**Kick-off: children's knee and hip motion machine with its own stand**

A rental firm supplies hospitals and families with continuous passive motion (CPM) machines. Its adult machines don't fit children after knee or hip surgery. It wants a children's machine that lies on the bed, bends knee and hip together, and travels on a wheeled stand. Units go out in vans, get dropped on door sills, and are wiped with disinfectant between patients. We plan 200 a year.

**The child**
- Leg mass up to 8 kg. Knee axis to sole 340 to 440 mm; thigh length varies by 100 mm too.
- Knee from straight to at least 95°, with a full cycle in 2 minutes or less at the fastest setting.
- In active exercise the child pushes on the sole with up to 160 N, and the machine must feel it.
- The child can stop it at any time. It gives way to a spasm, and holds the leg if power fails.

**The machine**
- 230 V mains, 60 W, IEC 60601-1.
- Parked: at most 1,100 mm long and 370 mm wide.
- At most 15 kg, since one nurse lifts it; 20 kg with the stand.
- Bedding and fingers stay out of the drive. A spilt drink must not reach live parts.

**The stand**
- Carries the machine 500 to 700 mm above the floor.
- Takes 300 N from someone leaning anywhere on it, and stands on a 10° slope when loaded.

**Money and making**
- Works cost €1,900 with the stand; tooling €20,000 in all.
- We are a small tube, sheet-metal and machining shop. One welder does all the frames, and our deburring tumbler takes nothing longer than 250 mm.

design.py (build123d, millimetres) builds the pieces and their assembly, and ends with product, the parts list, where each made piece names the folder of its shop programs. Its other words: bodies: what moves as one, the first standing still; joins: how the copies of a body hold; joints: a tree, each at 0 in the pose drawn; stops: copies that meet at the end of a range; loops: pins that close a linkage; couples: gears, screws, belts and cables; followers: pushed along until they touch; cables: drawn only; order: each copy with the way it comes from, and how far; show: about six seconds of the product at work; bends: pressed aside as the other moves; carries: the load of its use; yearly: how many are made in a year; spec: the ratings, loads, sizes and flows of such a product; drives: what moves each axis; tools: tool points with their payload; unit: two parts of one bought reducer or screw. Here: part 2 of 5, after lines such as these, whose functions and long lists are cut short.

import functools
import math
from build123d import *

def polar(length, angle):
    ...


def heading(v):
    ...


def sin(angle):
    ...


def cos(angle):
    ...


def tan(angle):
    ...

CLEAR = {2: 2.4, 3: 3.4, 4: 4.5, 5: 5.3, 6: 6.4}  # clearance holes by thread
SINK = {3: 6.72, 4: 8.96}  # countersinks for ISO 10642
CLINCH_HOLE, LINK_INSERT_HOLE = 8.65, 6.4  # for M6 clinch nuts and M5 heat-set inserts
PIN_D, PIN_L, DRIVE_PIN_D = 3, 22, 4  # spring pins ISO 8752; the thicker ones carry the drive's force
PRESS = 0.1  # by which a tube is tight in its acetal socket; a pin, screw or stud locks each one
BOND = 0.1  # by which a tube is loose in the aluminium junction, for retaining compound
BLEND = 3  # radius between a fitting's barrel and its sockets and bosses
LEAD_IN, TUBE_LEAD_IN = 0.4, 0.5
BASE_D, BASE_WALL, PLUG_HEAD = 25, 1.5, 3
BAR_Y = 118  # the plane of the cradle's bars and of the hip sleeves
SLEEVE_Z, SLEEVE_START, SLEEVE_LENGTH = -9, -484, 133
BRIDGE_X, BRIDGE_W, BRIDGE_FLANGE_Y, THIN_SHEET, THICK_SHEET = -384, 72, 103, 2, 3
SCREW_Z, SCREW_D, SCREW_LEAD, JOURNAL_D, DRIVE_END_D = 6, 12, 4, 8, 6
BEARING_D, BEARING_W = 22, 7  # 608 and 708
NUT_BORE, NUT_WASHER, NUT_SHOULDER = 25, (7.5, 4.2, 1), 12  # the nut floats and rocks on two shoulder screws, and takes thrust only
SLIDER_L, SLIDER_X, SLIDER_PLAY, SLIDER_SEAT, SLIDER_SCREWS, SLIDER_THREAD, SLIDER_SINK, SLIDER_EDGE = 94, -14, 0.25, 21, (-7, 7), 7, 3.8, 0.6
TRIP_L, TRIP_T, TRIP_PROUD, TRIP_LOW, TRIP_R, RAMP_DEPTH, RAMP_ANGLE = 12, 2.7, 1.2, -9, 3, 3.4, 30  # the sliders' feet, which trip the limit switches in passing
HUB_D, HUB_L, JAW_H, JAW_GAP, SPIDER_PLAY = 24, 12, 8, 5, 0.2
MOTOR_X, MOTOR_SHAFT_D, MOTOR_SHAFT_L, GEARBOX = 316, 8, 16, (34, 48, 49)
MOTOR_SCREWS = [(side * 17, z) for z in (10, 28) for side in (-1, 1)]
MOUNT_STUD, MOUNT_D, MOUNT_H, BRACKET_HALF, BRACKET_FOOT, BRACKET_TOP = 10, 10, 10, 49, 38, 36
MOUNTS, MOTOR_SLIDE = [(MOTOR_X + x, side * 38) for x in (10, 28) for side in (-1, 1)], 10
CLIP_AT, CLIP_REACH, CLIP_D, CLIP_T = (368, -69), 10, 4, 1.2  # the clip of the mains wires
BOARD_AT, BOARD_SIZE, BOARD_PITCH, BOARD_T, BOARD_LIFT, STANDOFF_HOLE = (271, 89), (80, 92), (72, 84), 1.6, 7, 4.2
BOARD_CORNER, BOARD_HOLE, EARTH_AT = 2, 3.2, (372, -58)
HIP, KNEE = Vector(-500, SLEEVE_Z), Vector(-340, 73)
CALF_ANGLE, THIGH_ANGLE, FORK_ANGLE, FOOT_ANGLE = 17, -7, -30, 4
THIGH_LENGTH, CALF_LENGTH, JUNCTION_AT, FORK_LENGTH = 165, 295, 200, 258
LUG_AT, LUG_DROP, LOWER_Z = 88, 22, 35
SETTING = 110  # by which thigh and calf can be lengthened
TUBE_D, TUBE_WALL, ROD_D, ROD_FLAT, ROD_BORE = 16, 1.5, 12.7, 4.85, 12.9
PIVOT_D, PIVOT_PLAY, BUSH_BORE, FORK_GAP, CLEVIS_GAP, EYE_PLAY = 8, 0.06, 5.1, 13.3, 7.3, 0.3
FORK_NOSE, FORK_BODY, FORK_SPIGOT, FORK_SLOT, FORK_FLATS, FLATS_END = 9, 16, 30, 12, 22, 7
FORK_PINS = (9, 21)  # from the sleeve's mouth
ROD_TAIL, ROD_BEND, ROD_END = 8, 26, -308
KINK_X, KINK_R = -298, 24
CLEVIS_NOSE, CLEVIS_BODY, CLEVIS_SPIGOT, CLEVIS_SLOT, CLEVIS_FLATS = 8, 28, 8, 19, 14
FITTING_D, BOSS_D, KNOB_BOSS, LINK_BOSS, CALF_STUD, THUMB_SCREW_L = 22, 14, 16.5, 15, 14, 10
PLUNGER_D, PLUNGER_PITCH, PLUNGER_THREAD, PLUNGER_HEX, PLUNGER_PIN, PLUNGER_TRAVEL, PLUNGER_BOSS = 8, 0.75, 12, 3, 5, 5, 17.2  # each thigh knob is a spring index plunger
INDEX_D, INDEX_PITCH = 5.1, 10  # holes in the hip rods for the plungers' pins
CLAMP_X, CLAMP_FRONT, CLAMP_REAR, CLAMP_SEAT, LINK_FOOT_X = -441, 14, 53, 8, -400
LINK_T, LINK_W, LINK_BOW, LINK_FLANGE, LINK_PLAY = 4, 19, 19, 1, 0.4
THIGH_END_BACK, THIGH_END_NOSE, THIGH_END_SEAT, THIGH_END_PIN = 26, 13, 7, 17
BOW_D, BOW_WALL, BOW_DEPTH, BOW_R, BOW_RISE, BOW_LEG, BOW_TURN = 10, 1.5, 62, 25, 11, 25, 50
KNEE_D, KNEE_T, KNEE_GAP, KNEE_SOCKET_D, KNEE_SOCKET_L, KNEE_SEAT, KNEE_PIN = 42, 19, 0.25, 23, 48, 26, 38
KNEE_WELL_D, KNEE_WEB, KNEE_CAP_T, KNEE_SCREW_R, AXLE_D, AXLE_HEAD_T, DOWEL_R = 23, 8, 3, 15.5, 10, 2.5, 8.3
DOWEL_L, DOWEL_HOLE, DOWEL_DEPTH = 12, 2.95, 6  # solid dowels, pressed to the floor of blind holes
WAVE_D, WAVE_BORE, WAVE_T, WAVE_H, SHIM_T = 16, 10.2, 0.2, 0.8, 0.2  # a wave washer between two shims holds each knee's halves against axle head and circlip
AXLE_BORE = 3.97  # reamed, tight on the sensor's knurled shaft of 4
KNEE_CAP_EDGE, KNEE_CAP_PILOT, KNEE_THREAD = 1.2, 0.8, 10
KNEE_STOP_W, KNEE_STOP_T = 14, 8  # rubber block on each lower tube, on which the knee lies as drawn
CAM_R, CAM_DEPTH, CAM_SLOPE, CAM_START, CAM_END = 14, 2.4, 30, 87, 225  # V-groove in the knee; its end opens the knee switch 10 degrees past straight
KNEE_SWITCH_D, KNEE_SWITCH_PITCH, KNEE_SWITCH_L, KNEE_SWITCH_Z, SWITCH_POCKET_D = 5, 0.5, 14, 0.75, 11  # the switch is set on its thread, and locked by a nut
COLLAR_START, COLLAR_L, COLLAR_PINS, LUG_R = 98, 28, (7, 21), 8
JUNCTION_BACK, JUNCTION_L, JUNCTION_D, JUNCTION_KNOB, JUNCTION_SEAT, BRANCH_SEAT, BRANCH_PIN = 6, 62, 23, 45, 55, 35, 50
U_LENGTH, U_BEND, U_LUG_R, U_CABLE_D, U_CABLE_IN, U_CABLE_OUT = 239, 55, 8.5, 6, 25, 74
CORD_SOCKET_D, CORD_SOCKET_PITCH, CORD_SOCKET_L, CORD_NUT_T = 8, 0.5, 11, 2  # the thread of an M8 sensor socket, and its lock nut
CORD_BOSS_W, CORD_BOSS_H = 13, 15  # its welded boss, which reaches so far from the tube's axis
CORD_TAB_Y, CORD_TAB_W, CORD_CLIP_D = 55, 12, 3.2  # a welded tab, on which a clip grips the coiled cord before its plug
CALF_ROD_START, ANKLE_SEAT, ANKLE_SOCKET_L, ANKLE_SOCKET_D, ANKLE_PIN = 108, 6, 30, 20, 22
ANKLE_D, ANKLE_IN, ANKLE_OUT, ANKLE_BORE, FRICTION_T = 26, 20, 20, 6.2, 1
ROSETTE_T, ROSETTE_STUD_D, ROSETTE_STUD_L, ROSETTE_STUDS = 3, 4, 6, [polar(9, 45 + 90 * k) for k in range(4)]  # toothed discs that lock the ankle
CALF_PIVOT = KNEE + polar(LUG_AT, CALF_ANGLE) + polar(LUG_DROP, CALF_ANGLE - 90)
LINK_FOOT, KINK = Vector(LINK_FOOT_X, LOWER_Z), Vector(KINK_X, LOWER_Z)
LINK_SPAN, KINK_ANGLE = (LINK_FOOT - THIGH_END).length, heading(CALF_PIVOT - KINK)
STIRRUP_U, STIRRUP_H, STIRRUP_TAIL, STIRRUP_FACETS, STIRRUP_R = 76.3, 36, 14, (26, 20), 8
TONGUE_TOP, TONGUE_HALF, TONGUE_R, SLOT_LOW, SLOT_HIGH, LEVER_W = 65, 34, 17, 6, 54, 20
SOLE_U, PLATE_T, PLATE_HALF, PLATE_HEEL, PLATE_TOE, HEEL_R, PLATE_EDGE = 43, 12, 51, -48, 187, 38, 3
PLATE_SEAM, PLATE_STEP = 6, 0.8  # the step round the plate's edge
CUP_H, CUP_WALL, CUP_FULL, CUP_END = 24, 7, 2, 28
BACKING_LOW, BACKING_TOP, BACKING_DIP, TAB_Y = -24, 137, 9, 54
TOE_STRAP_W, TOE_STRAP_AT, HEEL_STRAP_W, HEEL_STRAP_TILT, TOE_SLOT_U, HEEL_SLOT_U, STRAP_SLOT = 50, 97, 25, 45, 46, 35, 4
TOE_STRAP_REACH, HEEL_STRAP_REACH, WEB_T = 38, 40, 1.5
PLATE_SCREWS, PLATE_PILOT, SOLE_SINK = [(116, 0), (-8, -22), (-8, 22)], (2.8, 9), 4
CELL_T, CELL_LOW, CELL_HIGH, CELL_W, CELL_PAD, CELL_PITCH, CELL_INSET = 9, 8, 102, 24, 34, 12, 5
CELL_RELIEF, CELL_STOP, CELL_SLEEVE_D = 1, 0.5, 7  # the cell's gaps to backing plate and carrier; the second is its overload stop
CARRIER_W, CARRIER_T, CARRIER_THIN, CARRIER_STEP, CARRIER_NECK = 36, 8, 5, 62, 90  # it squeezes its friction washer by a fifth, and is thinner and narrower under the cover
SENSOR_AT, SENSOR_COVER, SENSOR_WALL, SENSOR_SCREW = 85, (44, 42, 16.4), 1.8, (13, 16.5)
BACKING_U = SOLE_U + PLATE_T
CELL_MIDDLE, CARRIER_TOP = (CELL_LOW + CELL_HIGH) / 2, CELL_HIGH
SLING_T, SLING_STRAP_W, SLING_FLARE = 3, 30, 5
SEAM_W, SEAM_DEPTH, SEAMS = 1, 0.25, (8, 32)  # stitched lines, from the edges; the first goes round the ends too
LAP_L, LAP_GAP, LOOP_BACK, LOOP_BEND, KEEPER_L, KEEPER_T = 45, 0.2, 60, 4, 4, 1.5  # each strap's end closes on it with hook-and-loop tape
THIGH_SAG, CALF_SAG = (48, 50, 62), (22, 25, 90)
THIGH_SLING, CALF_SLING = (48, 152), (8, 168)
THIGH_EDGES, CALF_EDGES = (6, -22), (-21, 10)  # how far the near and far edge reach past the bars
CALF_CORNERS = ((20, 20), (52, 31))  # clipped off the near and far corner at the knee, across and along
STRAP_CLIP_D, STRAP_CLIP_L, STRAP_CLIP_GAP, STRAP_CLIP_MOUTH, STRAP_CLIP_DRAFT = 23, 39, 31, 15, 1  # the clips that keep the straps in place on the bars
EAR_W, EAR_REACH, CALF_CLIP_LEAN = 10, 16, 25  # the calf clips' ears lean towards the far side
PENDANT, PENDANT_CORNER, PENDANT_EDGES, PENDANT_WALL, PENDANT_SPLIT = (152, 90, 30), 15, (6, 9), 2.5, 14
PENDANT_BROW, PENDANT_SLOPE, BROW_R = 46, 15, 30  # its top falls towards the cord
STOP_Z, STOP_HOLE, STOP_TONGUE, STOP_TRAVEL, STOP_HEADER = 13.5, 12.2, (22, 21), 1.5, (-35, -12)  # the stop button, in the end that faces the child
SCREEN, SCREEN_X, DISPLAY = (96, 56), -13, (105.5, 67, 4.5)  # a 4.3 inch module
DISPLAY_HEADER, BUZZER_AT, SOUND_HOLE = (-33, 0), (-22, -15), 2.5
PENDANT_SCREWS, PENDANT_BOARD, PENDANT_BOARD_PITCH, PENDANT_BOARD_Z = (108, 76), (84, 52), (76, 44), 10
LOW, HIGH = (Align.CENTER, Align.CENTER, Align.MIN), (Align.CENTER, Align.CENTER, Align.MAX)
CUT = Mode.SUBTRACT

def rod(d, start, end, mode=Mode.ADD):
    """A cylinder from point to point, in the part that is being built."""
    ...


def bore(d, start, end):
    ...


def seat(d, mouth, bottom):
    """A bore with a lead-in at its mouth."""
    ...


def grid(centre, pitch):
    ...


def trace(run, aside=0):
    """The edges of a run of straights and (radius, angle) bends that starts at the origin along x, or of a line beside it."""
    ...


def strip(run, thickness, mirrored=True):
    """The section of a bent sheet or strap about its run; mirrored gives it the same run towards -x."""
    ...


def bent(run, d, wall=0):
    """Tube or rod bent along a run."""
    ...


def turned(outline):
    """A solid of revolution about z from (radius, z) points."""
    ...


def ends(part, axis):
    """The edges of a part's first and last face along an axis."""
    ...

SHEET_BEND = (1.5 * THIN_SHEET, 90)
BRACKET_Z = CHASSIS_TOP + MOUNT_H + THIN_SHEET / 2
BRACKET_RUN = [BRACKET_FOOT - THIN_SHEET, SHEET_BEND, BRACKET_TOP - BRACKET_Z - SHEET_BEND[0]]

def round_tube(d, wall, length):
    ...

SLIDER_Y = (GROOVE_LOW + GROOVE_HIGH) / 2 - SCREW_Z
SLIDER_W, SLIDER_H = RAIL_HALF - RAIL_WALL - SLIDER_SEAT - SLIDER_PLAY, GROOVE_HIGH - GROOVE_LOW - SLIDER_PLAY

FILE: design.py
def make_slider():
    """A foot with a ramp hangs from each end, beside the limit switches' rollers"""
    half, drop, ramp = SLIDER_L / 2, SCREW_Z + SLIDER_Y - TRIP_LOW, RAMP_DEPTH / tan(RAMP_ANGLE)
    with BuildPart() as slider:
        with BuildSketch():
            RectangleRounded(SLIDER_L, SLIDER_H, 2)
        extrude(amount=SLIDER_W)
        chamfer(slider.faces().sort_by(Axis.Z)[-1].edges(), SLIDER_EDGE)
        with BuildSketch():
            Rectangle(SLIDER_L, drop, align=(Align.CENTER, Align.MAX))
            with Locations((0, -SLIDER_H / 2)):
                RectangleRounded(SLIDER_L - 2 * TRIP_L, 2 * drop, TRIP_R, align=(Align.CENTER, Align.MAX), mode=CUT)
        extrude(amount=TRIP_T)
        with BuildSketch():  # the feet's faces stand proud, which leaves the rollers room beside the rail's wall
            with Locations(*[(side * (half - TRIP_L / 2), -drop) for side in (-1, 1)]):
                Rectangle(TRIP_L, drop - SLIDER_H / 2, align=(Align.CENTER, Align.MIN))
        extrude(amount=-TRIP_PROUD)
        with BuildSketch(Plane.XZ.shift_origin((0, 0, -TRIP_PROUD))):
            Polygon((half - ramp, 0), (half, 0), (half, RAMP_DEPTH), align=None)
            mirror(about=Plane.YZ)
        extrude(amount=drop, both=True, mode=CUT)
        with Locations(*[(x, 0, SLIDER_W) for x in SLIDER_SCREWS]):
            CounterBoreHole(CLEAR[3] / 2, 3, SLIDER_SINK)
    return slider.part


def coupling_hub(shaft):
    """Half of the jaw coupling: two jaws above z = 0, a set screw on the shaft's flat"""
    with BuildPart(mode=Mode.PRIVATE) as hub:
        Cylinder(HUB_D / 2, HUB_L, align=HIGH)
        chamfer(hub.edges().sort_by(Axis.Z)[0], LEAD_IN)
        with BuildSketch():
            with PolarLocations(0, 2):
                with Locations((JAW_GAP / 2, JAW_GAP / 2)):
                    Rectangle(HUB_D, HUB_D, align=(Align.MIN, Align.MIN))
            Circle(HUB_D / 2, mode=Mode.INTERSECT)
        extrude(amount=JAW_H)
        Hole(shaft / 2)
        bore(4, (0, 0, -HUB_L / 2), (0, HUB_D, -HUB_L / 2))
    return hub.part


def make_screw_hub():
    return coupling_hub(DRIVE_END_D)


def make_motor_hub():
    return coupling_hub(MOTOR_SHAFT_D)


def make_spider():
    with BuildPart() as spider:
        with BuildSketch():
            with PolarLocations(0, 2, angular_range=180):
                Rectangle(HUB_D - 1, JAW_GAP - SPIDER_PLAY)
        extrude(amount=JAW_H)
    return spider.part


def make_motor_bracket():
    """An angle with two feet, which stands on the rubber mounts"""
    face, start = BRACKET_RUN[0] + SHEET_BEND[0], MOTOR_X + BRACKET_FOOT
    with BuildPart() as bracket:
        extrude(strip(BRACKET_RUN, THIN_SHEET, mirrored=False), amount=BRACKET_HALF, both=True)
        with BuildSketch(Plane.ZY):
            RectangleRounded(GEARBOX[1] + 4, 10, 2)
            with Locations((0, SCREW_Z - BRACKET_Z)):
                Circle(9)
        extrude(amount=2 * BRACKET_FOOT, both=True, mode=CUT)
        for y, z in MOTOR_SCREWS:
            bore(CLEAR[4], (face - 2, z - BRACKET_Z, y), (face + 2, z - BRACKET_Z, y))
        for x, y in MOUNTS:
            bore(CLEAR[4], (start - x, -2, y), (start - x, 2, y))
    return bracket.part


def circuit_board(size, pitch):
    with BuildPart(mode=Mode.PRIVATE) as board:
        with BuildSketch():
            RectangleRounded(*size, BOARD_CORNER)
            with GridLocations(*pitch, 2, 2):
                Circle(BOARD_HOLE / 2, mode=CUT)
        extrude(amount=BOARD_T)
    return board.part


def make_control_board():
    return circuit_board(BOARD_SIZE, BOARD_PITCH)


# ================================================================ Linkage: x along the link, z across the machine and outward

HIP_ROD_RUN = [ROD_TAIL + LOWER_Z - SLEEVE_Z - ROD_BEND, (ROD_BEND, -90), ROD_END - HIP.X - ROD_BEND]
LOWER_START = CLAMP_X - CLAMP_SEAT
KINK_TANGENT = KINK_R * tan(KINK_ANGLE / 2)
LOWER_RUN = [KINK_X - LOWER_START - KINK_TANGENT, (KINK_R, KINK_ANGLE), (CALF_PIVOT - KINK).length - KINK_TANGENT - CLEVIS_BODY]
BOW_SLANT = (BOW_RISE + BOW_DEPTH - BOW_LEG - BOW_R) / cos(BOW_TURN)
BOW_SIDE = [BOW_LEG, (BOW_R, BOW_TURN), BOW_SLANT, (BOW_R, 90 - BOW_TURN)]
BOW_RUN = [*BOW_SIDE, 2 * (BAR_Y - BOW_R - BOW_SLANT * sin(BOW_TURN)), *reversed(BOW_SIDE)]
U_LEG = U_LENGTH - BRANCH_SEAT - U_BEND
U_RUN = [U_LEG, (U_BEND, 90), 2 * (BAR_Y - U_BEND), (U_BEND, 90), U_LEG]
FORK_SPIGOT_D, CLEVIS_SPIGOT_D = BASE_D - 2 * BASE_WALL - 0.2, TUBE_D - 2 * TUBE_WALL - 0.2
FLAT_L, HIP_FLAT_L = SETTING + 6.4, SETTING + PLUNGER_D + 0.4  # the rods' flats: their ends stop against the knob's stud and the plunger's nose
THIGH_TUBE_L = THIGH_LENGTH - THIGH_END_SEAT - KNEE_SEAT
THIGH_TUBE_PINS = [KNEE_PIN - KNEE_SEAT, THIGH_LENGTH - THIGH_END_PIN - KNEE_SEAT]
CALF_TUBE_L = JUNCTION_AT + JUNCTION_SEAT - KNEE_SEAT
CALF_TUBE_HOLES = [(KNEE_PIN, PIN_D), *((COLLAR_START + x, DRIVE_PIN_D) for x in COLLAR_PINS)]  # from the knee
CALF_KNOB = JUNCTION_AT + JUNCTION_KNOB
CALF_ROD_L = CALF_LENGTH - ANKLE_SEAT - CALF_ROD_START


def forked_end(d, nose, body, spigot, spigot_d, gap, slot, flats):
    """A turned fork with its eye at the origin and its spigot towards +x."""
    with BuildPart(mode=Mode.PRIVATE) as fork:
        rod(d, (-nose, 0, 0), (body, 0, 0))
        chamfer(fork.faces().sort_by(Axis.X)[0].edges(), 2)
        rod(spigot_d, (body, 0, 0), (body + spigot, 0, 0))
        chamfer(fork.faces().sort_by(Axis.X)[-1].edges(), 0.8)
        with BuildSketch(Plane.XZ):
            with Locations((slot, 0)):
                Rectangle(2 * body + nose, gap, align=(Align.MAX, Align.CENTER))
            with Locations((FLATS_END, (flats + d) / 2), (FLATS_END, -(flats + d) / 2)):
                Rectangle(2 * body, d, align=(Align.MAX, Align.CENTER))
        extrude(amount=d, both=True, mode=CUT)
        Hole(CLEAR[5] / 2)
    return fork.part


def make_hip_fork():
    with BuildPart() as fork:
        add(forked_end(BASE_D, FORK_NOSE, FORK_BODY, FORK_SPIGOT, FORK_SPIGOT_D, FORK_GAP, FORK_SLOT, FORK_FLATS))
        for x in FORK_PINS:
            bore(DRIVE_PIN_D, (FORK_BODY + x, -BASE_D, 0), (FORK_BODY + x, BASE_D, 0))
    return fork.part


def make_clevis():
    return forked_end(TUBE_D, CLEVIS_NOSE, CLEVIS_BODY, CLEVIS_SPIGOT, CLEVIS_SPIGOT_D, CLEVIS_GAP, CLEVIS_SLOT, CLEVIS_FLATS)


HIP_FLAT = (ROD_TAIL + LOWER_Z - SLEEVE_Z, HIP.X - CLAMP_X - SETTING / 2)  # its middle on the bent rod
INDEXES = [(HIP_FLAT[0], HIP_FLAT[1] - SETTING / 2 + step) for step in range(0, SETTING + 1, INDEX_PITCH)]


def make_hip_rod():
    with BuildPart() as hip_rod:
        add(bent(HIP_ROD_RUN, ROD_D))
        chamfer(hip_rod.faces().filter_by(GeomType.PLANE).edges(), 0.5)
        with Locations((ROD_TAIL, 0, 0)):
            Hole(PIVOT_D / 2)
        with Locations((*HIP_FLAT, ROD_FLAT + 2), (*HIP_FLAT, -ROD_FLAT - 2)):  # on both sides, so that one rod serves left and right
            Box(ROD_D, HIP_FLAT_L, 4, mode=CUT)
        with Locations(*INDEXES):
            Hole(INDEX_D / 2)
    return hip_rod.part


def make_lower_tube():
    with BuildPart() as tube:
        add(bent(LOWER_RUN, TUBE_D, TUBE_WALL))
        chamfer([edge for face in tube.faces().filter_by(GeomType.PLANE) for edge in face.outer_wire().edges()], TUBE_LEAD_IN)
        with Locations((CLAMP_SEAT, 0, 0)):
            Hole(PLUNGER_D / 2 + 0.05)
    return tube.part


def make_knee_stop():
    """Sits on the lower tube under the knee, whatever the thigh's length"""
    top, foot = KNEE.Y - KNEE_D / 2 - LOWER_Z, 5
    with BuildPart() as stop:
        with BuildSketch() as outline:
            with Locations((0, foot)):
                Rectangle(KNEE_STOP_W, top - foot, align=(Align.CENTER, Align.MIN))
            fillet(outline.vertices().group_by(Axis.Y)[-1], 2)
            Circle(TUBE_D / 2, mode=CUT)
        extrude(amount=KNEE_STOP_T / 2, both=True)
    return stop.part


def make_thigh_clamp():
    """Its plunger passes through the lower tube, and the pin springs into a hole of the hip rod; its second boss carries the curved link."""
    link = LINK_FOOT_X - CLAMP_X
    with BuildPart() as clamp:
        rod(FITTING_D, (-CLAMP_FRONT, 0, 0), (CLAMP_REAR, 0, 0))
        chamfer(ends(clamp, Axis.X), 0.8)
        for x, d, height in ((0, 2 * PLUNGER_D, PLUNGER_BOSS), (link, BOSS_D, LINK_BOSS)):
            rod(d, (x, 0, 0), (x, 0, height))
            fillet(clamp.edges(Select.NEW), BLEND)
        bore(ROD_BORE, (-CLAMP_FRONT, 0, 0), (CLAMP_REAR, 0, 0))
        seat(TUBE_D - PRESS, (CLAMP_REAR, 0, 0), (-CLAMP_SEAT, 0, 0))
        bore(PLUNGER_D, (0, 0, 0), (0, 0, PLUNGER_BOSS))  # M8 x 0.75
        bore(LINK_INSERT_HOLE, (link, 0, 0), (link, 0, LINK_BOSS))
    return clamp.part


def make_curved_link():
    with BuildPart() as link:
        with BuildSketch():
            with BuildLine(mode=Mode.PRIVATE):
                bow = SagittaArc((0, 0), (LINK_SPAN, 0), LINK_BOW)
            SlotArc(bow, LINK_W)
            with Locations((0, 0), (LINK_SPAN, 0)):
                Circle(PIVOT_D / 2, mode=CUT)
        extrude(amount=LINK_T / 2, both=True)
    return link.part


def pivot_bush(length, flange=0):
    """Clamped by its screw; the eye turns on its outside"""
    with BuildPart(mode=Mode.PRIVATE) as bush:
        Cylinder((PIVOT_D - PIVOT_PLAY) / 2, length, align=LOW)
        if flange:
            Cylinder(PIVOT_D / 2 + 2, flange, align=LOW)
        chamfer(bush.faces().sort_by(Axis.Z)[-1].edges(), 0.3)
        Hole(BUSH_BORE / 2)
    return bush.part


LINK_BUSH_L = LINK_FLANGE + LINK_T + LINK_PLAY


def make_link_bush():
    return pivot_bush(LINK_BUSH_L, LINK_FLANGE)


def make_fork_bush():
    return pivot_bush(FORK_GAP)


def make_clevis_bush():
    return pivot_bush(CLEVIS_GAP)


def make_thigh_end():
    """Joins thigh tube, bow and curved link; the link's screw also locks the bow."""
    with BuildPart() as end:
        rod(FITTING_D, (-THIGH_END_BACK, 0, 0), (THIGH_END_NOSE + 3, 0, 0))
        fillet(end.faces().sort_by(Axis.X)[-1].edges(), 6)
        chamfer(end.faces().sort_by(Axis.X)[0].edges(), 0.8)
        rod(BOSS_D - 1, (0, 0, 0), (0, 0, LINK_BOSS))
        fillet(end.edges(Select.NEW), BLEND)
        seat(TUBE_D - PRESS, (-THIGH_END_BACK, 0, 0), (-THIGH_END_SEAT, 0, 0))
        bore(BOW_D - PRESS, (0, -FITTING_D, 0), (0, FITTING_D, 0))
        bore(LINK_INSERT_HOLE, (0, 0, 0), (0, 0, LINK_BOSS))
        with Locations((-THIGH_END_PIN, 0, 0)):
            Hole(PIN_D / 2)
    return end.part


def make_thigh_bow():
    with BuildPart() as bow:
        add(bent(BOW_RUN, BOW_D, BOW_WALL))
        for y, out in ((0, -BOW_D), (2 * BAR_Y, BOW_D)):
            bore(CLEAR[5], (BOW_RISE, y, 0), (BOW_RISE, y + out, 0))
    return bow.part


def cradle_tube(length):
    """Chamfered to enter its sockets. For pressing, a fixture clocks tube and fittings by their pin holes and bosses."""
    with BuildPart(mode=Mode.PRIVATE) as tube:
        add(round_tube(TUBE_D, TUBE_WALL, length))
        chamfer(tube.edges().filter_by(GeomType.CIRCLE).group_by(SortBy.RADIUS)[-1], TUBE_LEAD_IN)
    return tube.part


def make_thigh_tube():
    with BuildPart() as tube:
        add(cradle_tube(THIGH_TUBE_L))
        with Locations(*[(x, 0, 0) for x in THIGH_TUBE_PINS]):
            Hole(PIN_D / 2)
    return tube.part


def make_calf_tube():
    with BuildPart() as tube:
        add(cradle_tube(CALF_TUBE_L))
        for x, d in CALF_TUBE_HOLES:
            with Locations((x - KNEE_SEAT, 0, 0)):
                Hole(d / 2)
        bore(CLEAR[6], (CALF_KNOB - KNEE_SEAT, 0, 0), (CALF_KNOB - KNEE_SEAT, 0, TUBE_D))  # for the knob's stud, in the outer wall only
    return tube.part


DOWEL, WAVE_SEAT_D, WAVE_SEAT = Vector(0, -DOWEL_R), WAVE_D + 1, WAVE_H / 2 + SHIM_T


def knee_body():
    """A disc above the hinge's middle plane, with the tube's socket on that plane and a well for axle head or sensor."""
    with BuildPart(mode=Mode.PRIVATE) as half:
        Cylinder(KNEE_D / 2, 2 * KNEE_T)
        rod(KNEE_SOCKET_D, (0, 0, 0), (KNEE_SOCKET_L, 0, 0))
        fillet(half.edges(Select.NEW), BLEND)
        chamfer(half.faces().sort_by(Axis.X)[-1].edges(), 0.8)
        bore(KNEE_D + 1, (0, 0, KNEE_GAP), (0, 0, -KNEE_T))
        bore(KNEE_WELL_D, (0, 0, KNEE_WEB), (0, 0, KNEE_T))
        seat(TUBE_D - PRESS, (KNEE_SOCKET_L, 0, 0), (KNEE_SEAT, 0, 0))
        Hole(AXLE_D / 2)
        bore(WAVE_SEAT_D, (0, 0, 0), (0, 0, WAVE_SEAT))
        with Locations((KNEE_PIN, 0, 0)):
            Hole(PIN_D / 2)
        with Locations(DOWEL + Vector(0, 0, KNEE_WEB)):
            Cylinder(DOWEL_HOLE / 2, DOWEL_DEPTH, align=HIGH, mode=CUT)
        for x in (-KNEE_SCREW_R, KNEE_SCREW_R):
            bore(3, (x, 0, KNEE_T), (x, 0, KNEE_T - KNEE_THREAD))
    return half.part


def make_knee_half():
    """The groove in its inner face is the cam of the knee switch"""
    root = KNEE_GAP + CAM_DEPTH
    flank = root / tan(CAM_SLOPE)
    with BuildPart() as half:
        add(knee_body())
        with BuildSketch(Plane.XZ.rotated((0, 0, CAM_START))):
            Polygon((CAM_R - flank, 0), (CAM_R + flank, 0), (CAM_R, root), align=None)
        revolve(axis=Axis.Z, revolution_arc=CAM_END - CAM_START, mode=CUT)
        for angle, side in ((CAM_START, -1), (CAM_END, 1)):  # its ends are half cones
            with BuildSketch(Plane.XZ.rotated((0, 0, angle))):
                Polygon((CAM_R, 0), (CAM_R + side * flank, 0), (CAM_R, root), align=None)
            revolve(axis=Axis(polar(CAM_R, angle), (0, 0, 1)), revolution_arc=180, mode=CUT)
    return half.part


SENSOR_LEAD = (polar(KNEE_D / 2, -60) + Vector(0, 0, 14.5), 3.5)  # where the knee sensor's lead leaves, and its hole


def make_knee_sensor_half():
    """Holds the angle sensor in its well, and the knee switch in a tapped hole under the cap"""
    with BuildPart() as half:
        add(knee_body())
        bore(SWITCH_POCKET_D, (0, CAM_R, KNEE_WEB), (0, CAM_R, KNEE_T))
        bore(KNEE_SWITCH_D, (0, CAM_R, 0), (0, CAM_R, KNEE_WEB))  # M5 x 0.5
        bore(SENSOR_LEAD[1], (0, 0, SENSOR_LEAD[0].Z), SENSOR_LEAD[0] + polar(1, -60))
    return half.part


def make_knee_cap():
    with BuildPart() as cap:
        Cylinder(KNEE_D / 2, KNEE_CAP_T, align=LOW)
        fillet(cap.faces().sort_by(Axis.Z)[-1].edges(), KNEE_CAP_EDGE)
        Cylinder(KNEE_WELL_D / 2 - 0.1, KNEE_CAP_PILOT, align=HIGH)
        with Locations((-KNEE_SCREW_R, 0, KNEE_CAP_T), (KNEE_SCREW_R, 0, KNEE_CAP_T)):
            CounterSinkHole(CLEAR[3] / 2, SINK[3] / 2, counter_sink_angle=90)
    return cap.part


AXLE_GROOVE = 2 * KNEE_WEB - 0.1  # the circlip lies on its far wall
AXLE_L, AXLE_HEAD_D = AXLE_GROOVE + 2.5, KNEE_WELL_D - 1


def make_knee_axle():
    """Its head is pinned in the thigh half; its end takes a circlip DIN 471 10 x 1 and the sensor's shaft"""
    with BuildPart() as axle:
        Cylinder(AXLE_HEAD_D / 2, AXLE_HEAD_T, align=LOW)
        Cylinder((AXLE_D - PIVOT_PLAY) / 2, AXLE_L, align=HIGH)
        chamfer(ends(axle, Axis.Z), LEAD_IN)
        with BuildSketch(Plane.XY.offset(-AXLE_GROOVE)):
            Circle(AXLE_D)
            Circle(EXTERNAL_CIRCLIP_GROOVE / 2, mode=CUT)
        extrude(amount=-1.1, mode=CUT)
        Hole(AXLE_BORE / 2)
        with Locations(DOWEL):
            Hole(PIN_D / 2 + 0.05)
    return axle.part


def make_calf_collar():
    """Pinned twice on the calf tube; its lug is the pivot of the lower tube."""
    eye = (LUG_AT - COLLAR_START, -LUG_DROP)
    with BuildPart() as collar:
        rod(FITTING_D, (0, 0, 0), (COLLAR_L, 0, 0))
        with BuildSketch() as lug:
            with Locations(eye):
                Circle(LUG_R)
            with Locations((0, -4)):
                Rectangle(COLLAR_L - 4, 4, align=(Align.MIN, Align.MAX))
            make_hull()
        extrude(amount=(CLEVIS_GAP - EYE_PLAY) / 2, both=True)
        seat(TUBE_D + 0.05, (COLLAR_L, 0, 0), (-LUG_DROP, 0, 0))
        with Locations(eye):
            Hole(PIVOT_D / 2)
        with Locations(*[(x, 0, 0) for x in COLLAR_PINS]):
            Hole(DRIVE_PIN_D / 2)
    return collar.part


def make_junction():
    """Joins calf tube and U-tube. Both bosses are tapped: the knob in the outer one presses on the calf rod, the thumb screw in the inner one on the tube."""
    r, mouth = JUNCTION_D / 2, polar(JUNCTION_L, FORK_ANGLE)
    across = polar(r, FORK_ANGLE + 90)
    throat = (-r * tan(-FORK_ANGLE / 2), -r)
    with BuildPart() as junction:
        with BuildSketch() as outline:
            Polygon((-JUNCTION_BACK, -r), throat, tuple(mouth - across)[:2], tuple(mouth + across)[:2], (JUNCTION_L, -r), (JUNCTION_L, r), (-JUNCTION_BACK, r), align=None)
            fillet(outline.vertices().sort_by_distance((*throat, 0))[0], 8)
        extrude(amount=r, both=True)
        fillet([e for e in junction.edges() if abs(abs(e.center().Z) - r) < 0.01 and (e.center().Y > r - 0.01 or -JUNCTION_BACK < e.center().X < mouth.X - 8)], r - 1)
        for side in (-1, 1):
            rod(BOSS_D + 1, (JUNCTION_KNOB, 0, 0), (JUNCTION_KNOB, 0, side * KNOB_BOSS))
            fillet(junction.edges(Select.NEW), BLEND)
        bore(ROD_BORE, (0, 0, 0), (JUNCTION_L, 0, 0))
        seat(TUBE_D + BOND, (-JUNCTION_BACK, 0, 0), (JUNCTION_SEAT, 0, 0))
        seat(TUBE_D + BOND, mouth, polar(BRANCH_SEAT, FORK_ANGLE))
        with Locations((JUNCTION_KNOB, 0, 0)):
            Hole(3)  # M6
        with Locations(polar(BRANCH_PIN, FORK_ANGLE)):
            Hole(PIN_D / 2)
    return junction.part


U_CABLE_HOLES = [Vector(U_LENGTH - BRANCH_SEAT, BAR_Y + U_CABLE_IN, 0), Vector(U_CABLE_OUT - BRANCH_SEAT, 2 * BAR_Y, 0)]
U_CABLE_BORES = (CORD_SOCKET_D + 0.5, U_CABLE_D)  # the socket's tail reaches through the wall, and keeps its leads off the edge


def make_u_tube():
    """From the near junction round to the far one; the cradle's cable runs inside it."""
    with BuildPart() as tube:
        add(bent(U_RUN, TUBE_D, TUBE_WALL))
        chamfer([edge for face in tube.faces().filter_by(GeomType.PLANE) for edge in face.outer_wire().edges()], TUBE_LEAD_IN)
        bore(PIN_D, (BRANCH_PIN - BRANCH_SEAT, -TUBE_D, 0), (BRANCH_PIN - BRANCH_SEAT, 2 * BAR_Y + TUBE_D, 0))
        for d, hole in zip(U_CABLE_BORES, U_CABLE_HOLES):
            bore(d, hole, hole - Vector(0, 0, TUBE_D))
    return tube.part


CORD_PLUG_OUT = Vector(-20, 0, 15)
CORD_DROP = CORD_BOSS_H + CORD_NUT_T + CORD_PLUG_OUT.Z  # from the U-tube's axis down to the cord
CORD_ASIDE = THICK_SHEET / 2 + CLIP_T + CORD_CLIP_D / 2  # from the middle of the tab to the cord


def make_cord_boss():
    """Welded under the U-tube, whose axis is y; it gives the socket fourteen turns of thread and its nut a flat seat"""
    with BuildPart() as boss:
        with BuildSketch(Plane.XZ):
            Rectangle(CORD_BOSS_W, CORD_BOSS_H, align=(Align.CENTER, Align.MIN))
            Circle(TUBE_D / 2, mode=CUT)
        extrude(amount=CORD_BOSS_W / 2, both=True)
        Hole(CORD_SOCKET_D / 2)  # M8 x 0.5
    return boss.part


def make_cord_tab():
    """Welded under the U-tube, whose axis is x; its clip takes the cord's pull off plug and socket"""
    with BuildPart() as tab:
        with BuildSketch() as outline:
            with Locations((0, TUBE_D / 2)):
                Rectangle(CORD_TAB_W, CORD_DROP - TUBE_D / 2 + 2, align=(Align.CENTER, Align.MIN))
            fillet(outline.vertices().group_by(Axis.Y)[-1], 3)
            with Locations((0, CORD_DROP - CLIP_REACH)):
                Circle(2, mode=CUT)  # M4
        extrude(amount=THICK_SHEET / 2, both=True)
    return tab.part

def make_u_lug():
    reach = FORK_LENGTH - U_LENGTH
    with BuildPart() as lug:
        with BuildSketch():
            Circle(U_LUG_R)
            Rectangle(reach - 4, 2 * 7.5, align=(Align.MAX, Align.CENTER))
            with Locations((-reach, 0)):
                Circle(TUBE_D / 2, mode=CUT)
            Circle(CLEAR[5] / 2, mode=CUT)
        extrude(amount=THICK_SHEET / 2, both=True)
    return lug.part


CALF_FLAT = CALF_KNOB - SETTING / 2 - CALF_ROD_START  # its middle on the rod
CALF_SLOT = (COLLAR_START + COLLAR_PINS[1] - CALF_ROD_START + 1, DRIVE_PIN_D + 1)  # its tail passes the collar's second pin


def make_calf_rod():
    with BuildPart() as calf_rod:
        rod(ROD_D, (0, 0, 0), (CALF_ROD_L, 0, 0))
        chamfer(ends(calf_rod, Axis.X), 0.5)
        with Locations((CALF_FLAT, 0, ROD_FLAT)):
            Box(FLAT_L, ROD_D, ROD_D, align=LOW, mode=CUT)
        with BuildSketch():
            SlotCenterToCenter(2 * CALF_SLOT[0], CALF_SLOT[1])
        extrude(amount=ROD_D, both=True, mode=CUT)
        with Locations((CALF_LENGTH - ANKLE_PIN - CALF_ROD_START, 0, 0)):
            Hole(PIN_D / 2)
    return calf_rod.part


def make_ankle_block():
    with BuildPart() as block:
        rod(ANKLE_D, (0, 0, -ANKLE_IN), (0, 0, ANKLE_OUT))
        rod(ANKLE_SOCKET_D, (0, 0, 0), (-ANKLE_SOCKET_L, 0, 0))
        fillet(block.edges(Select.NEW), BLEND)
        chamfer(block.faces().sort_by(Axis.X)[0].edges(), 0.8)
        seat(ROD_D - PRESS, (-ANKLE_SOCKET_L, 0, 0), (-ANKLE_SEAT, 0, 0))
        Hole(ANKLE_BORE / 2)
        with Locations(*[(x, y, -ANKLE_IN) for x, y, _ in ROSETTE_STUDS]):
            r, deep = ROSETTE_STUD_D / 2, ROSETTE_STUD_L + 0.5
            add(turned([(0, 0), (r, 0), (r, deep), (0, deep + r / tan(59))]), mode=CUT)
        with Locations((-ANKLE_PIN, 0, 0)):
            Hole(PIN_D / 2)
    return block.part


def disc(d, hole, thickness):
    with BuildPart(mode=Mode.PRIVATE) as part:
        Cylinder(d / 2, thickness, align=LOW)
        Hole(hole / 2)
    return part.part


def make_friction_washer():
    return disc(ANKLE_D, CLEAR[6], FRICTION_T)


# ================================================================ Foot unit: sheets have x across, y towards the knee and z up the sole

STIRRUP_Y = BAR_Y - ANKLE_IN - 2 * ROSETTE_T - THICK_SHEET / 2
FACET_CUT = STIRRUP_R * tan(15)
STIRRUP_RUN = [STIRRUP_Y - STIRRUP_FACETS[0] * cos(30) - STIRRUP_FACETS[1] * cos(60) - FACET_CUT, (STIRRUP_R, 30), STIRRUP_FACETS[0] - 2 * FACET_CUT, (STIRRUP_R, 30),
               STIRRUP_FACETS[1] - 2 * FACET_CUT, (STIRRUP_R, 30), STIRRUP_U + STIRRUP_TAIL - STIRRUP_FACETS[0] * sin(30) - STIRRUP_FACETS[1] * sin(60) - FACET_CUT]
BACKING_MID = BACKING_U + THIN_SHEET / 2
BACKING_RUN = [TAB_Y - THIN_SHEET, SHEET_BEND, 36]
# Two rows of screws on each pad of the cell: the foot plate's lie round the line of the child's push, the carrier's under the cover
CELL_PLATE_SCREWS = grid((CELL_LOW + CELL_PAD / 2, 0), (CELL_PAD - 2 * CELL_INSET, CELL_PITCH))
CELL_CARRIER_SCREWS = grid((CELL_HIGH - CELL_PAD / 2, 0), (CELL_PAD - 2 * CELL_INSET, CELL_PITCH))
SENSOR_SCREWS = [(SENSOR_AT + SENSOR_SCREW[0], side * SENSOR_SCREW[1]) for side in (-1, 1)]
SOLE_HOLES = [(CELL_SLEEVE_D + 0.2, 10, CELL_PLATE_SCREWS), (3.2, 6.5, SENSOR_SCREWS)]  # the cell's screws clamp steel sleeves, not the plastic


def make_stirrup():
    with BuildPart() as stirrup:
        extrude(strip(STIRRUP_RUN, THICK_SHEET), amount=STIRRUP_H / 2, both=True)
        fillet(stirrup.edges().filter_by(Axis.X).group_by(Axis.Y)[-1], 10)
        with BuildSketch(Plane.XZ) as tongue:
            flank = (TONGUE_TOP - STIRRUP_H / 2 + 19) * tan(18)
            Polygon((-TONGUE_HALF - 14, 0), (TONGUE_HALF + 14, 0), (TONGUE_HALF + 14, STIRRUP_H / 2), (TONGUE_HALF, STIRRUP_H / 2), (TONGUE_HALF - flank, TONGUE_TOP),
                    (flank - TONGUE_HALF, TONGUE_TOP), (-TONGUE_HALF, STIRRUP_H / 2), (-TONGUE_HALF - 14, STIRRUP_H / 2), align=None)
            fillet(tongue.vertices().group_by(Axis.Y)[-1], TONGUE_R)
            fillet([v for v in tongue.vertices() if abs(abs(v.X) - TONGUE_HALF) < 0.01], 14)
        extrude(amount=THICK_SHEET / 2, both=True)
        with BuildSketch(Plane.XZ):
            SlotCenterPoint((0, (SLOT_LOW + SLOT_HIGH) / 2), (0, SLOT_HIGH), CLEAR[6])
        extrude(amount=THICK_SHEET, both=True, mode=CUT)
        bore(CLINCH_HOLE, (-BAR_Y, STIRRUP_U, 0), (BAR_Y, STIRRUP_U, 0))  # for M6 clinch nuts
        for y, z, _ in ROSETTE_STUDS:
            bore(ROSETTE_STUD_D, (-BAR_Y, STIRRUP_U + y, z), (BAR_Y, STIRRUP_U + y, z))
    return stirrup.part


def make_foot_carrier():
    """Carries the load cell; the lever draws it and its friction washer against the stirrup."""
    with BuildPart() as carrier:
        with BuildSketch() as outline:
            with Locations((0, LEVER_W)):
                Circle(CARRIER_W / 2)
                Rectangle(CARRIER_W, CARRIER_NECK - LEVER_W, align=(Align.CENTER, Align.MIN))
                Rectangle(CELL_W, CARRIER_TOP - LEVER_W, align=(Align.CENTER, Align.MIN))
                fillet([v for v in outline.vertices() if v.Y > CARRIER_STEP], 2)
                Circle(3, mode=CUT)  # M6
        extrude(amount=CARRIER_T)
        with Locations((0, CARRIER_STEP, CARRIER_THIN)):
            Box(CARRIER_W, CARRIER_TOP, CARRIER_T, align=(Align.CENTER, Align.MIN, Align.MIN), mode=CUT)
        with Locations(*[(y, w, CARRIER_THIN) for w, y in CELL_CARRIER_SCREWS]):
            CounterSinkHole(CLEAR[4] / 2, SINK[4] / 2, counter_sink_angle=90)
    return carrier.part


def make_backing_plate():
    """Carries the foot plate; its four tabs have the slots for the straps."""
    toe, heel = BACKING_MID - TOE_SLOT_U, BACKING_MID - HEEL_SLOT_U
    with BuildPart() as backing:
        extrude(strip(BACKING_RUN, THIN_SHEET), amount=BACKING_TOP, both=True)
        with BuildSketch(Plane.YZ) as tabs:
            for w, width, reach in ((TOE_STRAP_AT, TOE_STRAP_W + 12, toe + 7), (0, HEEL_STRAP_W + 15, heel + 17)):
                with Locations((reach, w)):
                    RectangleRounded(2 * reach, width, 5, align=(Align.MAX, Align.CENTER))
            with Locations((toe, TOE_STRAP_AT)):
                RectangleRounded(STRAP_SLOT, TOE_STRAP_W + 2, 1, mode=CUT)
            with Locations(Location((heel, 0), HEEL_STRAP_TILT)):
                RectangleRounded(STRAP_SLOT, HEEL_STRAP_W + 2, 1, mode=CUT)
        extrude(amount=BAR_Y, both=True, mode=Mode.INTERSECT)
        with BuildSketch(Plane.XZ) as outline:
            with BuildLine():
                Polyline((-PLATE_HALF, BACKING_TOP), (-PLATE_HALF, BACKING_LOW), (PLATE_HALF, BACKING_LOW), (PLATE_HALF, BACKING_TOP))
                ThreePointArc((PLATE_HALF, BACKING_TOP), (0, BACKING_TOP - BACKING_DIP), (-PLATE_HALF, BACKING_TOP))
            make_face()
            fillet(outline.vertices(), 3)
        extrude(amount=THIN_SHEET / 2, both=True)
        for d, holes in ((4, PLATE_SCREWS), (CLEAR[4], CELL_PLATE_SCREWS), (3.2, SENSOR_SCREWS)):
            for w, y in holes:
                bore(d, (y, -THIN_SHEET, w), (y, THIN_SHEET, w))
    return backing.part


def sole_outline(inset=0):
    with BuildSketch(mode=Mode.PRIVATE) as outline:
        with Locations((0, PLATE_HEEL + inset)):
            Rectangle(2 * (PLATE_HALF - inset), PLATE_TOE - PLATE_HEEL - 2 * inset, align=(Align.CENTER, Align.MIN))
        fillet(outline.vertices().group_by(Axis.Y)[0], HEEL_R - inset)
        fillet(outline.vertices().group_by(Axis.Y)[-1], PLATE_HALF - 2 - inset)
    return outline.sketch


def make_foot_plate():
    """Sole and heel cup; its back lies on z = 0 and y runs to the toes."""
    with BuildPart() as plate:
        extrude(Plane.XY.offset(PLATE_SEAM) * sole_outline(), amount=PLATE_T + CUP_H - PLATE_SEAM)
        with BuildSketch(Plane.YZ) as side:
            Polygon((PLATE_HEEL - 5, 0), (PLATE_TOE + 5, 0), (PLATE_TOE + 5, PLATE_T), (CUP_END, PLATE_T), (CUP_FULL, PLATE_T + CUP_H), (PLATE_HEEL - 5, PLATE_T + CUP_H), align=None)
            fillet([v for v in side.vertices() if v.X in (CUP_END, CUP_FULL)], 14)
        extrude(amount=BAR_Y, both=True, mode=Mode.INTERSECT)
        fillet([e for e in plate.edges() if e.bounding_box().min.Z > PLATE_SEAM + 1 and e.bounding_box().size.X < PLATE_HALF * 1.5], PLATE_EDGE)
        extrude(sole_outline(PLATE_STEP), amount=PLATE_SEAM)
        fillet(plate.faces().sort_by(Axis.Z)[0].edges(), PLATE_EDGE)
        extrude(Plane.XY.offset(PLATE_T) * sole_outline(CUP_WALL), amount=CUP_H, mode=CUT)
        for w, y in PLATE_SCREWS:
            bore(PLATE_PILOT[0], (y, w, 0), (y, w, PLATE_PILOT[1]))
        for d, sink, holes in SOLE_HOLES:
            with Locations(*[(y, w, PLATE_T) for w, y in holes]):
                CounterBoreHole(d / 2, sink / 2, SOLE_SINK)
    return plate.part


def make_sensor_cover():
    """The black block over the load cell, with the outlet for the white lead on its near side."""
    wide, high, deep = SENSOR_COVER
    with BuildPart() as cover:
        with BuildSketch():
            RectangleRounded(wide, high, 4)
        extrude(amount=deep)
        fillet(cover.faces().sort_by(Axis.Z)[-1].edges(), 2)
        with BuildSketch(Plane.XY.offset(3)):
            with Locations((-wide / 2, 8)):
                RectangleRounded(20, 12, 3)
        extrude(amount=deep - 4.5)
        with BuildSketch():
            RectangleRounded(wide - 2 * SENSOR_WALL, high - 2 * SENSOR_WALL, 2)
            with Locations(*[(y, w - SENSOR_AT) for w, y in SENSOR_SCREWS]):
                Rectangle(8, 8, mode=CUT)
        extrude(amount=deep - SENSOR_WALL, mode=CUT)
        with Locations((0, -high / 2, 0)):
            Box(CARRIER_W + 1.5, 3 * SENSOR_WALL, CELL_T + CARRIER_THIN + 0.6, align=LOW, mode=CUT)
        for w, y in SENSOR_SCREWS:
            bore(2.4, (y, w - SENSOR_AT, 0), (y, w - SENSOR_AT, 10))
        bore(4, (-wide / 2 - 5.5, 0, 9), (-wide / 2 - 5.5, 8, 9))
        bore(4, (-wide / 2 - 7, 6.5, 9), (-wide / 2 + 3, 6.5, 9))
    return cover.part


STRAP_TURN, PLY = 1.5 * WEB_T, WEB_T + LAP_GAP
STRAP_Y, TAIL_END = TAB_Y + THIN_SHEET / 2 - STRAP_TURN, 4


def foot_strap_run(reach, radius):
    """Over the foot, out through the tab's slot, and back over itself on hook-and-loop tape; the long tails let it out by 50."""
    return [STRAP_Y - radius, (radius, 90), reach - radius, (STRAP_TURN, -180), reach - radius, (radius + PLY, -90), STRAP_Y + 2 * STRAP_TURN - radius - PLY - TAIL_END]


TOE_STRAP_RUN, HEEL_STRAP_RUN = foot_strap_run(TOE_STRAP_REACH, 28), foot_strap_run(HEEL_STRAP_REACH, 24)


def make_toe_strap():
    with BuildPart() as strap:
        extrude(strip(TOE_STRAP_RUN, WEB_T), amount=TOE_STRAP_W / 2, both=True)
    return strap.part


def make_heel_strap():
    with BuildPart() as strap:
        extrude(strip(HEEL_STRAP_RUN, WEB_T), amount=HEEL_STRAP_W / 2, both=True)
    return strap.part


# ================================================================ Slings: x across, y up, z along the bars

LOOP_R = TUBE_D / 2 + WEB_T / 2
LOOP_SLANT = (LOOP_R * (1 + cos(LOOP_BACK)) - LOOP_BEND * (1 - cos(LOOP_BACK)) - PLY) / sin(LOOP_BACK)
LAP_START = (LOOP_R + LOOP_BEND) * sin(LOOP_BACK) + LOOP_SLANT * cos(LOOP_BACK)  # from where the strap meets the bar


def strap_run(sag, slope, radius):
    """From under the sling up to the bar, round it, and back along its own underside on hook-and-loop tape."""
    rise, cut = sag + LOOP_R * cos(slope), radius * tan(slope / 2)
    straight = rise / sin(slope) - cut
    lap = straight - LAP_START
    return [BAR_Y - LOOP_R * sin(slope) - rise / tan(slope) - cut, (radius, slope), straight, (LOOP_R, -180 - LOOP_BACK), LOOP_SLANT, (LOOP_BEND, LOOP_BACK),
            lap, (radius + PLY, -math.degrees((LAP_L - lap) / (radius + PLY)))]


def sling_run(sag, edge):
    """One side of a sling; where it reaches past the bar it lifts off its straps."""
    flat, (radius, slope), rise = strap_run(*sag)[:3]
    return [flat, (radius - (WEB_T + SLING_T) / 2, slope + SLING_FLARE * (edge > 0)), rise + edge - radius * math.radians(SLING_FLARE) * (edge > 0)]


def sling_section(runs, thickness):
    with BuildSketch(mode=Mode.PRIVATE) as section:
        add(strip(runs[0], thickness, mirrored=False))
        mirror(about=Plane.YZ, mode=Mode.REPLACE)
        add(strip(runs[1], thickness, mirrored=False))
    return section.sketch


def seams(span):
    """The stitched lines across a sling, from its middle."""
    return [side * ((span[1] - span[0]) / 2 - inset) for side in (-1, 1) for inset in SEAMS]


def sling(sag, span, edges, clips=((), ())):
    """A padded cloth. Its corners at the knee are clipped to clear the hinges, where the cloth would drape over them"""
    runs, width = [sling_run(sag, edge) for edge in edges], span[1] - span[0]
    skins = sling_section(runs, SLING_T + 1) - sling_section(runs, SLING_T - 2 * SEAM_DEPTH)
    with BuildPart(mode=Mode.PRIVATE) as cloth:
        extrude(sling_section(runs, SLING_T), amount=width / 2, both=True)
        for side, run, clip in zip((-1, 1), runs, clips):
            tip = trace(run)[-1] @ 1
            knee, other = (cloth.edges().sort_by_distance((side * tip.X, tip.Y, z))[0] for z in (-width / 2, width / 2))
            if clip:
                chamfer(knee, *clip, reference=cloth.faces().sort_by(Axis.Z)[0])
            fillet([cloth.edges().sort_by_distance(e.center())[0] for e in ([other] if clip else [knee, other])], 5)
        for z in seams(span):
            extrude(Plane.XY.offset(z) * skins, amount=SEAM_W / 2, both=True, mode=CUT)
        for side, run in zip((-1, 1), runs):
            end = trace(run)[-1]
            hem, along = end @ 1 - end % 1 * SEAMS[0], end % 1
            with Locations(Location((side * hem.X, hem.Y), side * heading(along))):
                with GridLocations(0, SLING_T, 1, 2):
                    Box(SEAM_W, 2 * SEAM_DEPTH, width, mode=CUT)
    return cloth.part


def sling_strap(sag):
    with BuildPart(mode=Mode.PRIVATE) as strap:
        extrude(strip(strap_run(*sag), WEB_T), amount=SLING_STRAP_W / 2, both=True)
    return strap.part


def strap_clip_outline():
    with BuildSketch(mode=Mode.PRIVATE) as outline:
        Trapezoid(EAR_W + 2, EAR_REACH, 83, align=(Align.CENTER, Align.MIN))
        fillet(outline.vertices().group_by(Axis.Y)[-1], 3)
        Circle(STRAP_CLIP_D / 2)
    return outline.sketch


def make_strap_clip():
    """Snaps on a bar, whose axis is z, with an eared ring on each side of the strap and a bridge over it."""
    inner, outer, draft = STRAP_CLIP_GAP / 2, STRAP_CLIP_L / 2, EAR_REACH * tan(STRAP_CLIP_DRAFT)
    throat = math.sqrt(TUBE_D ** 2 - STRAP_CLIP_MOUTH ** 2) / 2
    with BuildPart(mode=Mode.PRIVATE) as gap:  # between the rings, up to the bridge
        with BuildSketch(Plane.YZ):
            Polygon((-EAR_REACH, inner + 2 * draft), (EAR_REACH + 1, inner), (EAR_REACH + 1, -inner), (-EAR_REACH, -inner - 2 * draft), align=None)
        extrude(amount=STRAP_CLIP_D, both=True)
        with BuildSketch():
            with Locations((EAR_W / 2, 0)):
                Rectangle(STRAP_CLIP_D, STRAP_CLIP_D, align=(Align.MIN, Align.MIN))
            Circle(TUBE_D / 2 + WEB_T + LAP_GAP, mode=CUT)
        extrude(amount=outer, both=True, mode=CUT)
    with BuildPart() as clip:
        with BuildSketch():
            add(strap_clip_outline())
            Circle(TUBE_D / 2, mode=CUT)
            with Locations((0, -throat)):  # the mouth and its lead-in
                Trapezoid(STRAP_CLIP_MOUTH + 2 * TUBE_D * tan(15), TUBE_D, 75, align=(Align.CENTER, Align.MAX), mode=CUT)
        extrude(amount=outer, both=True)
        with BuildSketch(Plane.YZ):  # the ends are drafted both ways
            Polygon((-EAR_REACH, outer - draft), (0, outer), (EAR_REACH, outer - draft), (EAR_REACH, outer + 1), (-EAR_REACH, outer + 1), align=None)
            mirror(about=Plane.XZ)
        extrude(amount=STRAP_CLIP_D, both=True, mode=CUT)
        add(gap.part, mode=CUT)
    return clip.part


def make_thigh_strap():
    return sling_strap(THIGH_SAG)


def make_calf_strap():
    return sling_strap(CALF_SAG)


def make_thigh_sling():
    return sling(THIGH_SAG, THIGH_SLING, THIGH_EDGES)


def make_calf_sling():
    return sling(CALF_SAG, CALF_SLING, CALF_EDGES, CALF_CORNERS)


# ================================================================ Pendant

@functools.cache
def pendant_body(inset):
    with BuildPart(mode=Mode.PRIVATE) as body:
        with BuildSketch(Plane.XY.offset(inset)):
            RectangleRounded(PENDANT[0] - 2 * inset, PENDANT[1] - 2 * inset, PENDANT_CORNER - inset)
        extrude(amount=PENDANT[2] - 2 * inset)
        with BuildSketch(Plane.XZ) as side:
            end, top, brow = PENDANT[0] / 2 + 1, PENDANT[2] - inset, PENDANT_BROW - inset * tan(PENDANT_SLOPE / 2)
            Polygon((-end, 0), (end, 0), (end, top - (end - brow) * tan(PENDANT_SLOPE)), (brow, top), (-end, top), align=None)
            fillet(side.vertices().sort_by_distance((brow, top, 0))[0], BROW_R - inset)
        extrude(amount=PENDANT[1], both=True, mode=Mode.INTERSECT)
        fillet([e for e in body.edges() if e.bounding_box().min.Z > PENDANT_SPLIT and (abs(e.center().Y) > 1 or abs(e.center().X) > PENDANT_BROW + 10)], PENDANT_EDGES[1] - inset)
        fillet(body.faces().sort_by(Axis.Z)[0].edges(), PENDANT_EDGES[0] - inset)
    return body.part


PENDANT_CORD = (PENDANT[0] / 2, 0, 9)
PENDANT_SEAT = PENDANT_SPLIT - 3
STOP_AT = Vector(-PENDANT[0] / 2, 0, STOP_Z)


def make_pendant_base():
    with BuildPart() as base:
        add(pendant_body(0))
        add(pendant_body(PENDANT_WALL), mode=CUT)
        split(bisect_by=Plane.XY.offset(PENDANT_SPLIT), keep=Keep.BOTTOM)
        with Locations((STOP_AT.X, 0, PENDANT_SPLIT)):  # a tongue that rises into the top and holds the stop button
            Box(PENDANT_WALL, STOP_TONGUE[0], STOP_TONGUE[1] - PENDANT_SPLIT, align=(Align.MIN, Align.CENTER, Align.MIN))
        bore(STOP_HOLE, STOP_AT, STOP_AT + Vector(PENDANT_WALL, 0, 0))
        for x, y in grid((0, 0), PENDANT_SCREWS):
            rod(10, (x, y, 2), (x, y, PENDANT_SPLIT))
            bore(6.4, (x, y, -1), (x, y, PENDANT_SEAT))
            bore(3.3, (x, y, 0), (x, y, PENDANT_SPLIT))
        for x, y in grid((0, 0), PENDANT_BOARD_PITCH):
            rod(6.5, (x, y, 2), (x, y, PENDANT_BOARD_Z))
            bore(2.4, (x, y, 0.9), (x, y, PENDANT_BOARD_Z))
        for x, y in (BUZZER_AT, *grid(BUZZER_AT, (6, 6))):
            bore(SOUND_HOLE, (x, y, 0), (x, y, PENDANT_WALL))
        bore(7, Vector(PENDANT_CORD) - Vector(6, 0, 0), Vector(PENDANT_CORD) + Vector(1, 0, 0))
    return base.part


def make_pendant_top():
    with BuildPart() as top:
        add(pendant_body(0))
        add(pendant_body(PENDANT_WALL), mode=CUT)
        split(bisect_by=Plane.XY.offset(PENDANT_SPLIT))
        for x, y in grid((0, 0), PENDANT_SCREWS):
            rod(7.6, (x, y, PENDANT_SPLIT), (x, y, PENDANT[2]))
            bore(2.4, (x, y, PENDANT_SPLIT), (x, y, PENDANT_SPLIT + 8))
        add(pendant_body(0), mode=Mode.INTERSECT)
        with Locations((STOP_AT.X, 0, STOP_TONGUE[1] + 0.2)):
            Box(4 * PENDANT_WALL, STOP_TONGUE[0] + 0.4, PENDANT_SPLIT, align=HIGH, mode=CUT)
        with BuildSketch(Plane.XY.offset(PENDANT[2] - PENDANT_WALL)):
            with Locations((SCREEN_X, 0)):
                RectangleRounded(*SCREEN, 1.5)
        extrude(amount=PENDANT_WALL, taper=-30, mode=CUT)
    return top.part


def make_pendant_board():
    return circuit_board(PENDANT_BOARD, PENDANT_BOARD_PITCH)


# ================================================================ Bought parts

def hexagon(flats, low, high, mode=Mode.ADD):
    with BuildSketch(Plane.XY.offset(low), mode=Mode.PRIVATE) as section:
        RegularPolygon(flats / 2, 6, major_radius=False)
    extrude(section.sketch, amount=high - low, mode=mode)


def make_button_screw(d, length):
    head, high, key = {3: (5.7, 1.65, 2), 4: (7.6, 2.2, 2.5), 5: (9.5, 2.75, 3), 6: (10.5, 3.3, 4)}[d]
    with BuildPart() as screw:
        add(turned([(0, -length), (d / 2 - 0.4, -length), (d / 2, 0.4 - length), (d / 2, 0), (head / 2, 0), (head / 2, 0.15 * high), (0.4 * head, 0.6 * high), (0.23 * head, high), (0, high)]))
        hexagon(key, 0.35 * high, high, CUT)
    return screw.part


def make_cap_screw(d, length):
    head, key = {3: (5.5, 2.5), 4: (7, 3)}[d]
    with BuildPart() as screw:
        Cylinder(d / 2, length, align=HIGH)
        Cylinder(head / 2, d, align=LOW)
        hexagon(key, d / 2, d, CUT)
    return screw.part


def make_countersunk_screw(d, length):
    with BuildPart() as screw:
        add(turned([(0, -length), (d / 2, -length), (d / 2, (d - SINK[d]) / 2), (SINK[d] / 2, 0), (0, 0)]))
        hexagon((d + 1) / 2, -0.37 * d, 0, CUT)
    return screw.part


def make_pan_screw(d, length, point=0):
    head, high = {2: (4, 1.6), 2.9: (5.5, 2.4), 3.5: (6.7, 2.9), 4.2: (8, 3.5)}[d]
    with BuildPart() as screw:
        add(turned([(0, -length), (0.1 * d if point else 0.4 * d, -length), (d / 2, (0.8 if point else 0.1) * d - length), (d / 2, 0), (head / 2, 0), (head / 2, high / 2), (0.32 * head, high), (0, high)]))
        with Locations((0, 0, high)):
            Box(head / 2, d / 5, high, mode=CUT)
            Box(d / 5, head / 2, high, mode=CUT)
    return screw.part


def make_set_screw(d, length):
    with BuildPart() as screw:
        Cylinder(d / 2, length, align=HIGH)
        hexagon(d / 2, -d / 2, 0, CUT)
    return screw.part


def make_nut(d, flats, high, collar=0):
    with BuildPart() as nut:
        hexagon(flats, 0, high)
        if collar:
            Cylinder(flats / 2 - 0.3, high + collar, align=LOW)
        Hole(d / 2)
    return nut.part


def make_clinch_nut():
    return turned([(3, -0.9), (4.35, -0.9), (4.35, 0), (5.5, 0), (5.5, 4), (3, 4)])


def make_brass_insert(d, hole, length):
    r = hole / 2 + 0.025
    return turned([(d / 2, -length), (r - 0.3, -length), (r, 0.5 - length), (r, 0), (d / 2, 0)])


def make_shoulder_screw():
    with BuildPart() as screw:
        Cylinder(3.5, 3, align=LOW)
        Cylinder(2, NUT_SHOULDER, align=HIGH)
        Cylinder(1.5, NUT_SHOULDER + 6, align=HIGH)
        hexagon(2.5, 1, 3, CUT)
    return screw.part


def make_dowel(d, length):
    with BuildPart() as dowel:
        Cylinder(d / 2, length, align=LOW)
        chamfer(dowel.edges().filter_by(GeomType.CIRCLE), 0.3)
    return dowel.part


def make_spring_pin(d, length):
    with BuildPart() as pin:
        Cylinder(d / 2, length)
        chamfer(pin.edges().filter_by(GeomType.CIRCLE), 0.25)
        Hole(0.3 * d)
        Box(0.36, d, length, align=(Align.CENTER, Align.MAX, Align.CENTER), mode=CUT)
    return pin.part


EXTERNAL_CIRCLIP_T = 1  # ring thickness
EXTERNAL_CIRCLIP_LUG = 3.3  # height of the lugs, across the ring
EXTERNAL_CIRCLIP_B = 1.8  # ring's width opposite the gap
EXTERNAL_CIRCLIP_HOLE = 1.5  # plier holes
EXTERNAL_CIRCLIP_WIDE = 3.0  # width of a lug, along the ring
EXTERNAL_CIRCLIP_GROOVE = 9.6  # groove diameter
EXTERNAL_CIRCLIP_GAP = 2.4  # gap between the lugs, fitted


def make_external_circlip_ring():
    inner = EXTERNAL_CIRCLIP_GROOVE / 2  # it sits on the groove's floor
    across = EXTERNAL_CIRCLIP_GAP / 2 + EXTERNAL_CIRCLIP_WIDE / 2  # from the middle to a plier hole
    with BuildPart() as ring:
        with BuildSketch() as flat:
            with Locations((0, 0.2 * EXTERNAL_CIRCLIP_B)):
                Circle(inner + 0.8 * EXTERNAL_CIRCLIP_B)  # off centre: the ring thins towards its lugs
            with Locations((-across, -0.6 * inner), (across, -0.6 * inner)):
                Rectangle(EXTERNAL_CIRCLIP_WIDE, inner + EXTERNAL_CIRCLIP_LUG, align=(Align.CENTER, Align.MAX))
            Circle(inner + EXTERNAL_CIRCLIP_LUG, mode=Mode.INTERSECT)
            Circle(inner, mode=Mode.SUBTRACT)
            Rectangle(EXTERNAL_CIRCLIP_GAP, inner + 2 * EXTERNAL_CIRCLIP_LUG, align=(Align.CENTER, Align.MAX), mode=Mode.SUBTRACT)
            fillet(flat.vertices(), 0.15 * EXTERNAL_CIRCLIP_B)
            down = math.sqrt((inner + EXTERNAL_CIRCLIP_LUG - EXTERNAL_CIRCLIP_HOLE) ** 2 - across**2)
            with Locations((-across, -down), (across, -down)):
                Circle(EXTERNAL_CIRCLIP_HOLE / 2, mode=Mode.SUBTRACT)  # for the pliers
        extrude(amount=EXTERNAL_CIRCLIP_T)
    return ring.part


def make_bearing_inner():
    return disc(12.5, JOURNAL_D, BEARING_W)


def make_bearing_outer():
    return disc(BEARING_D, 13, BEARING_W)
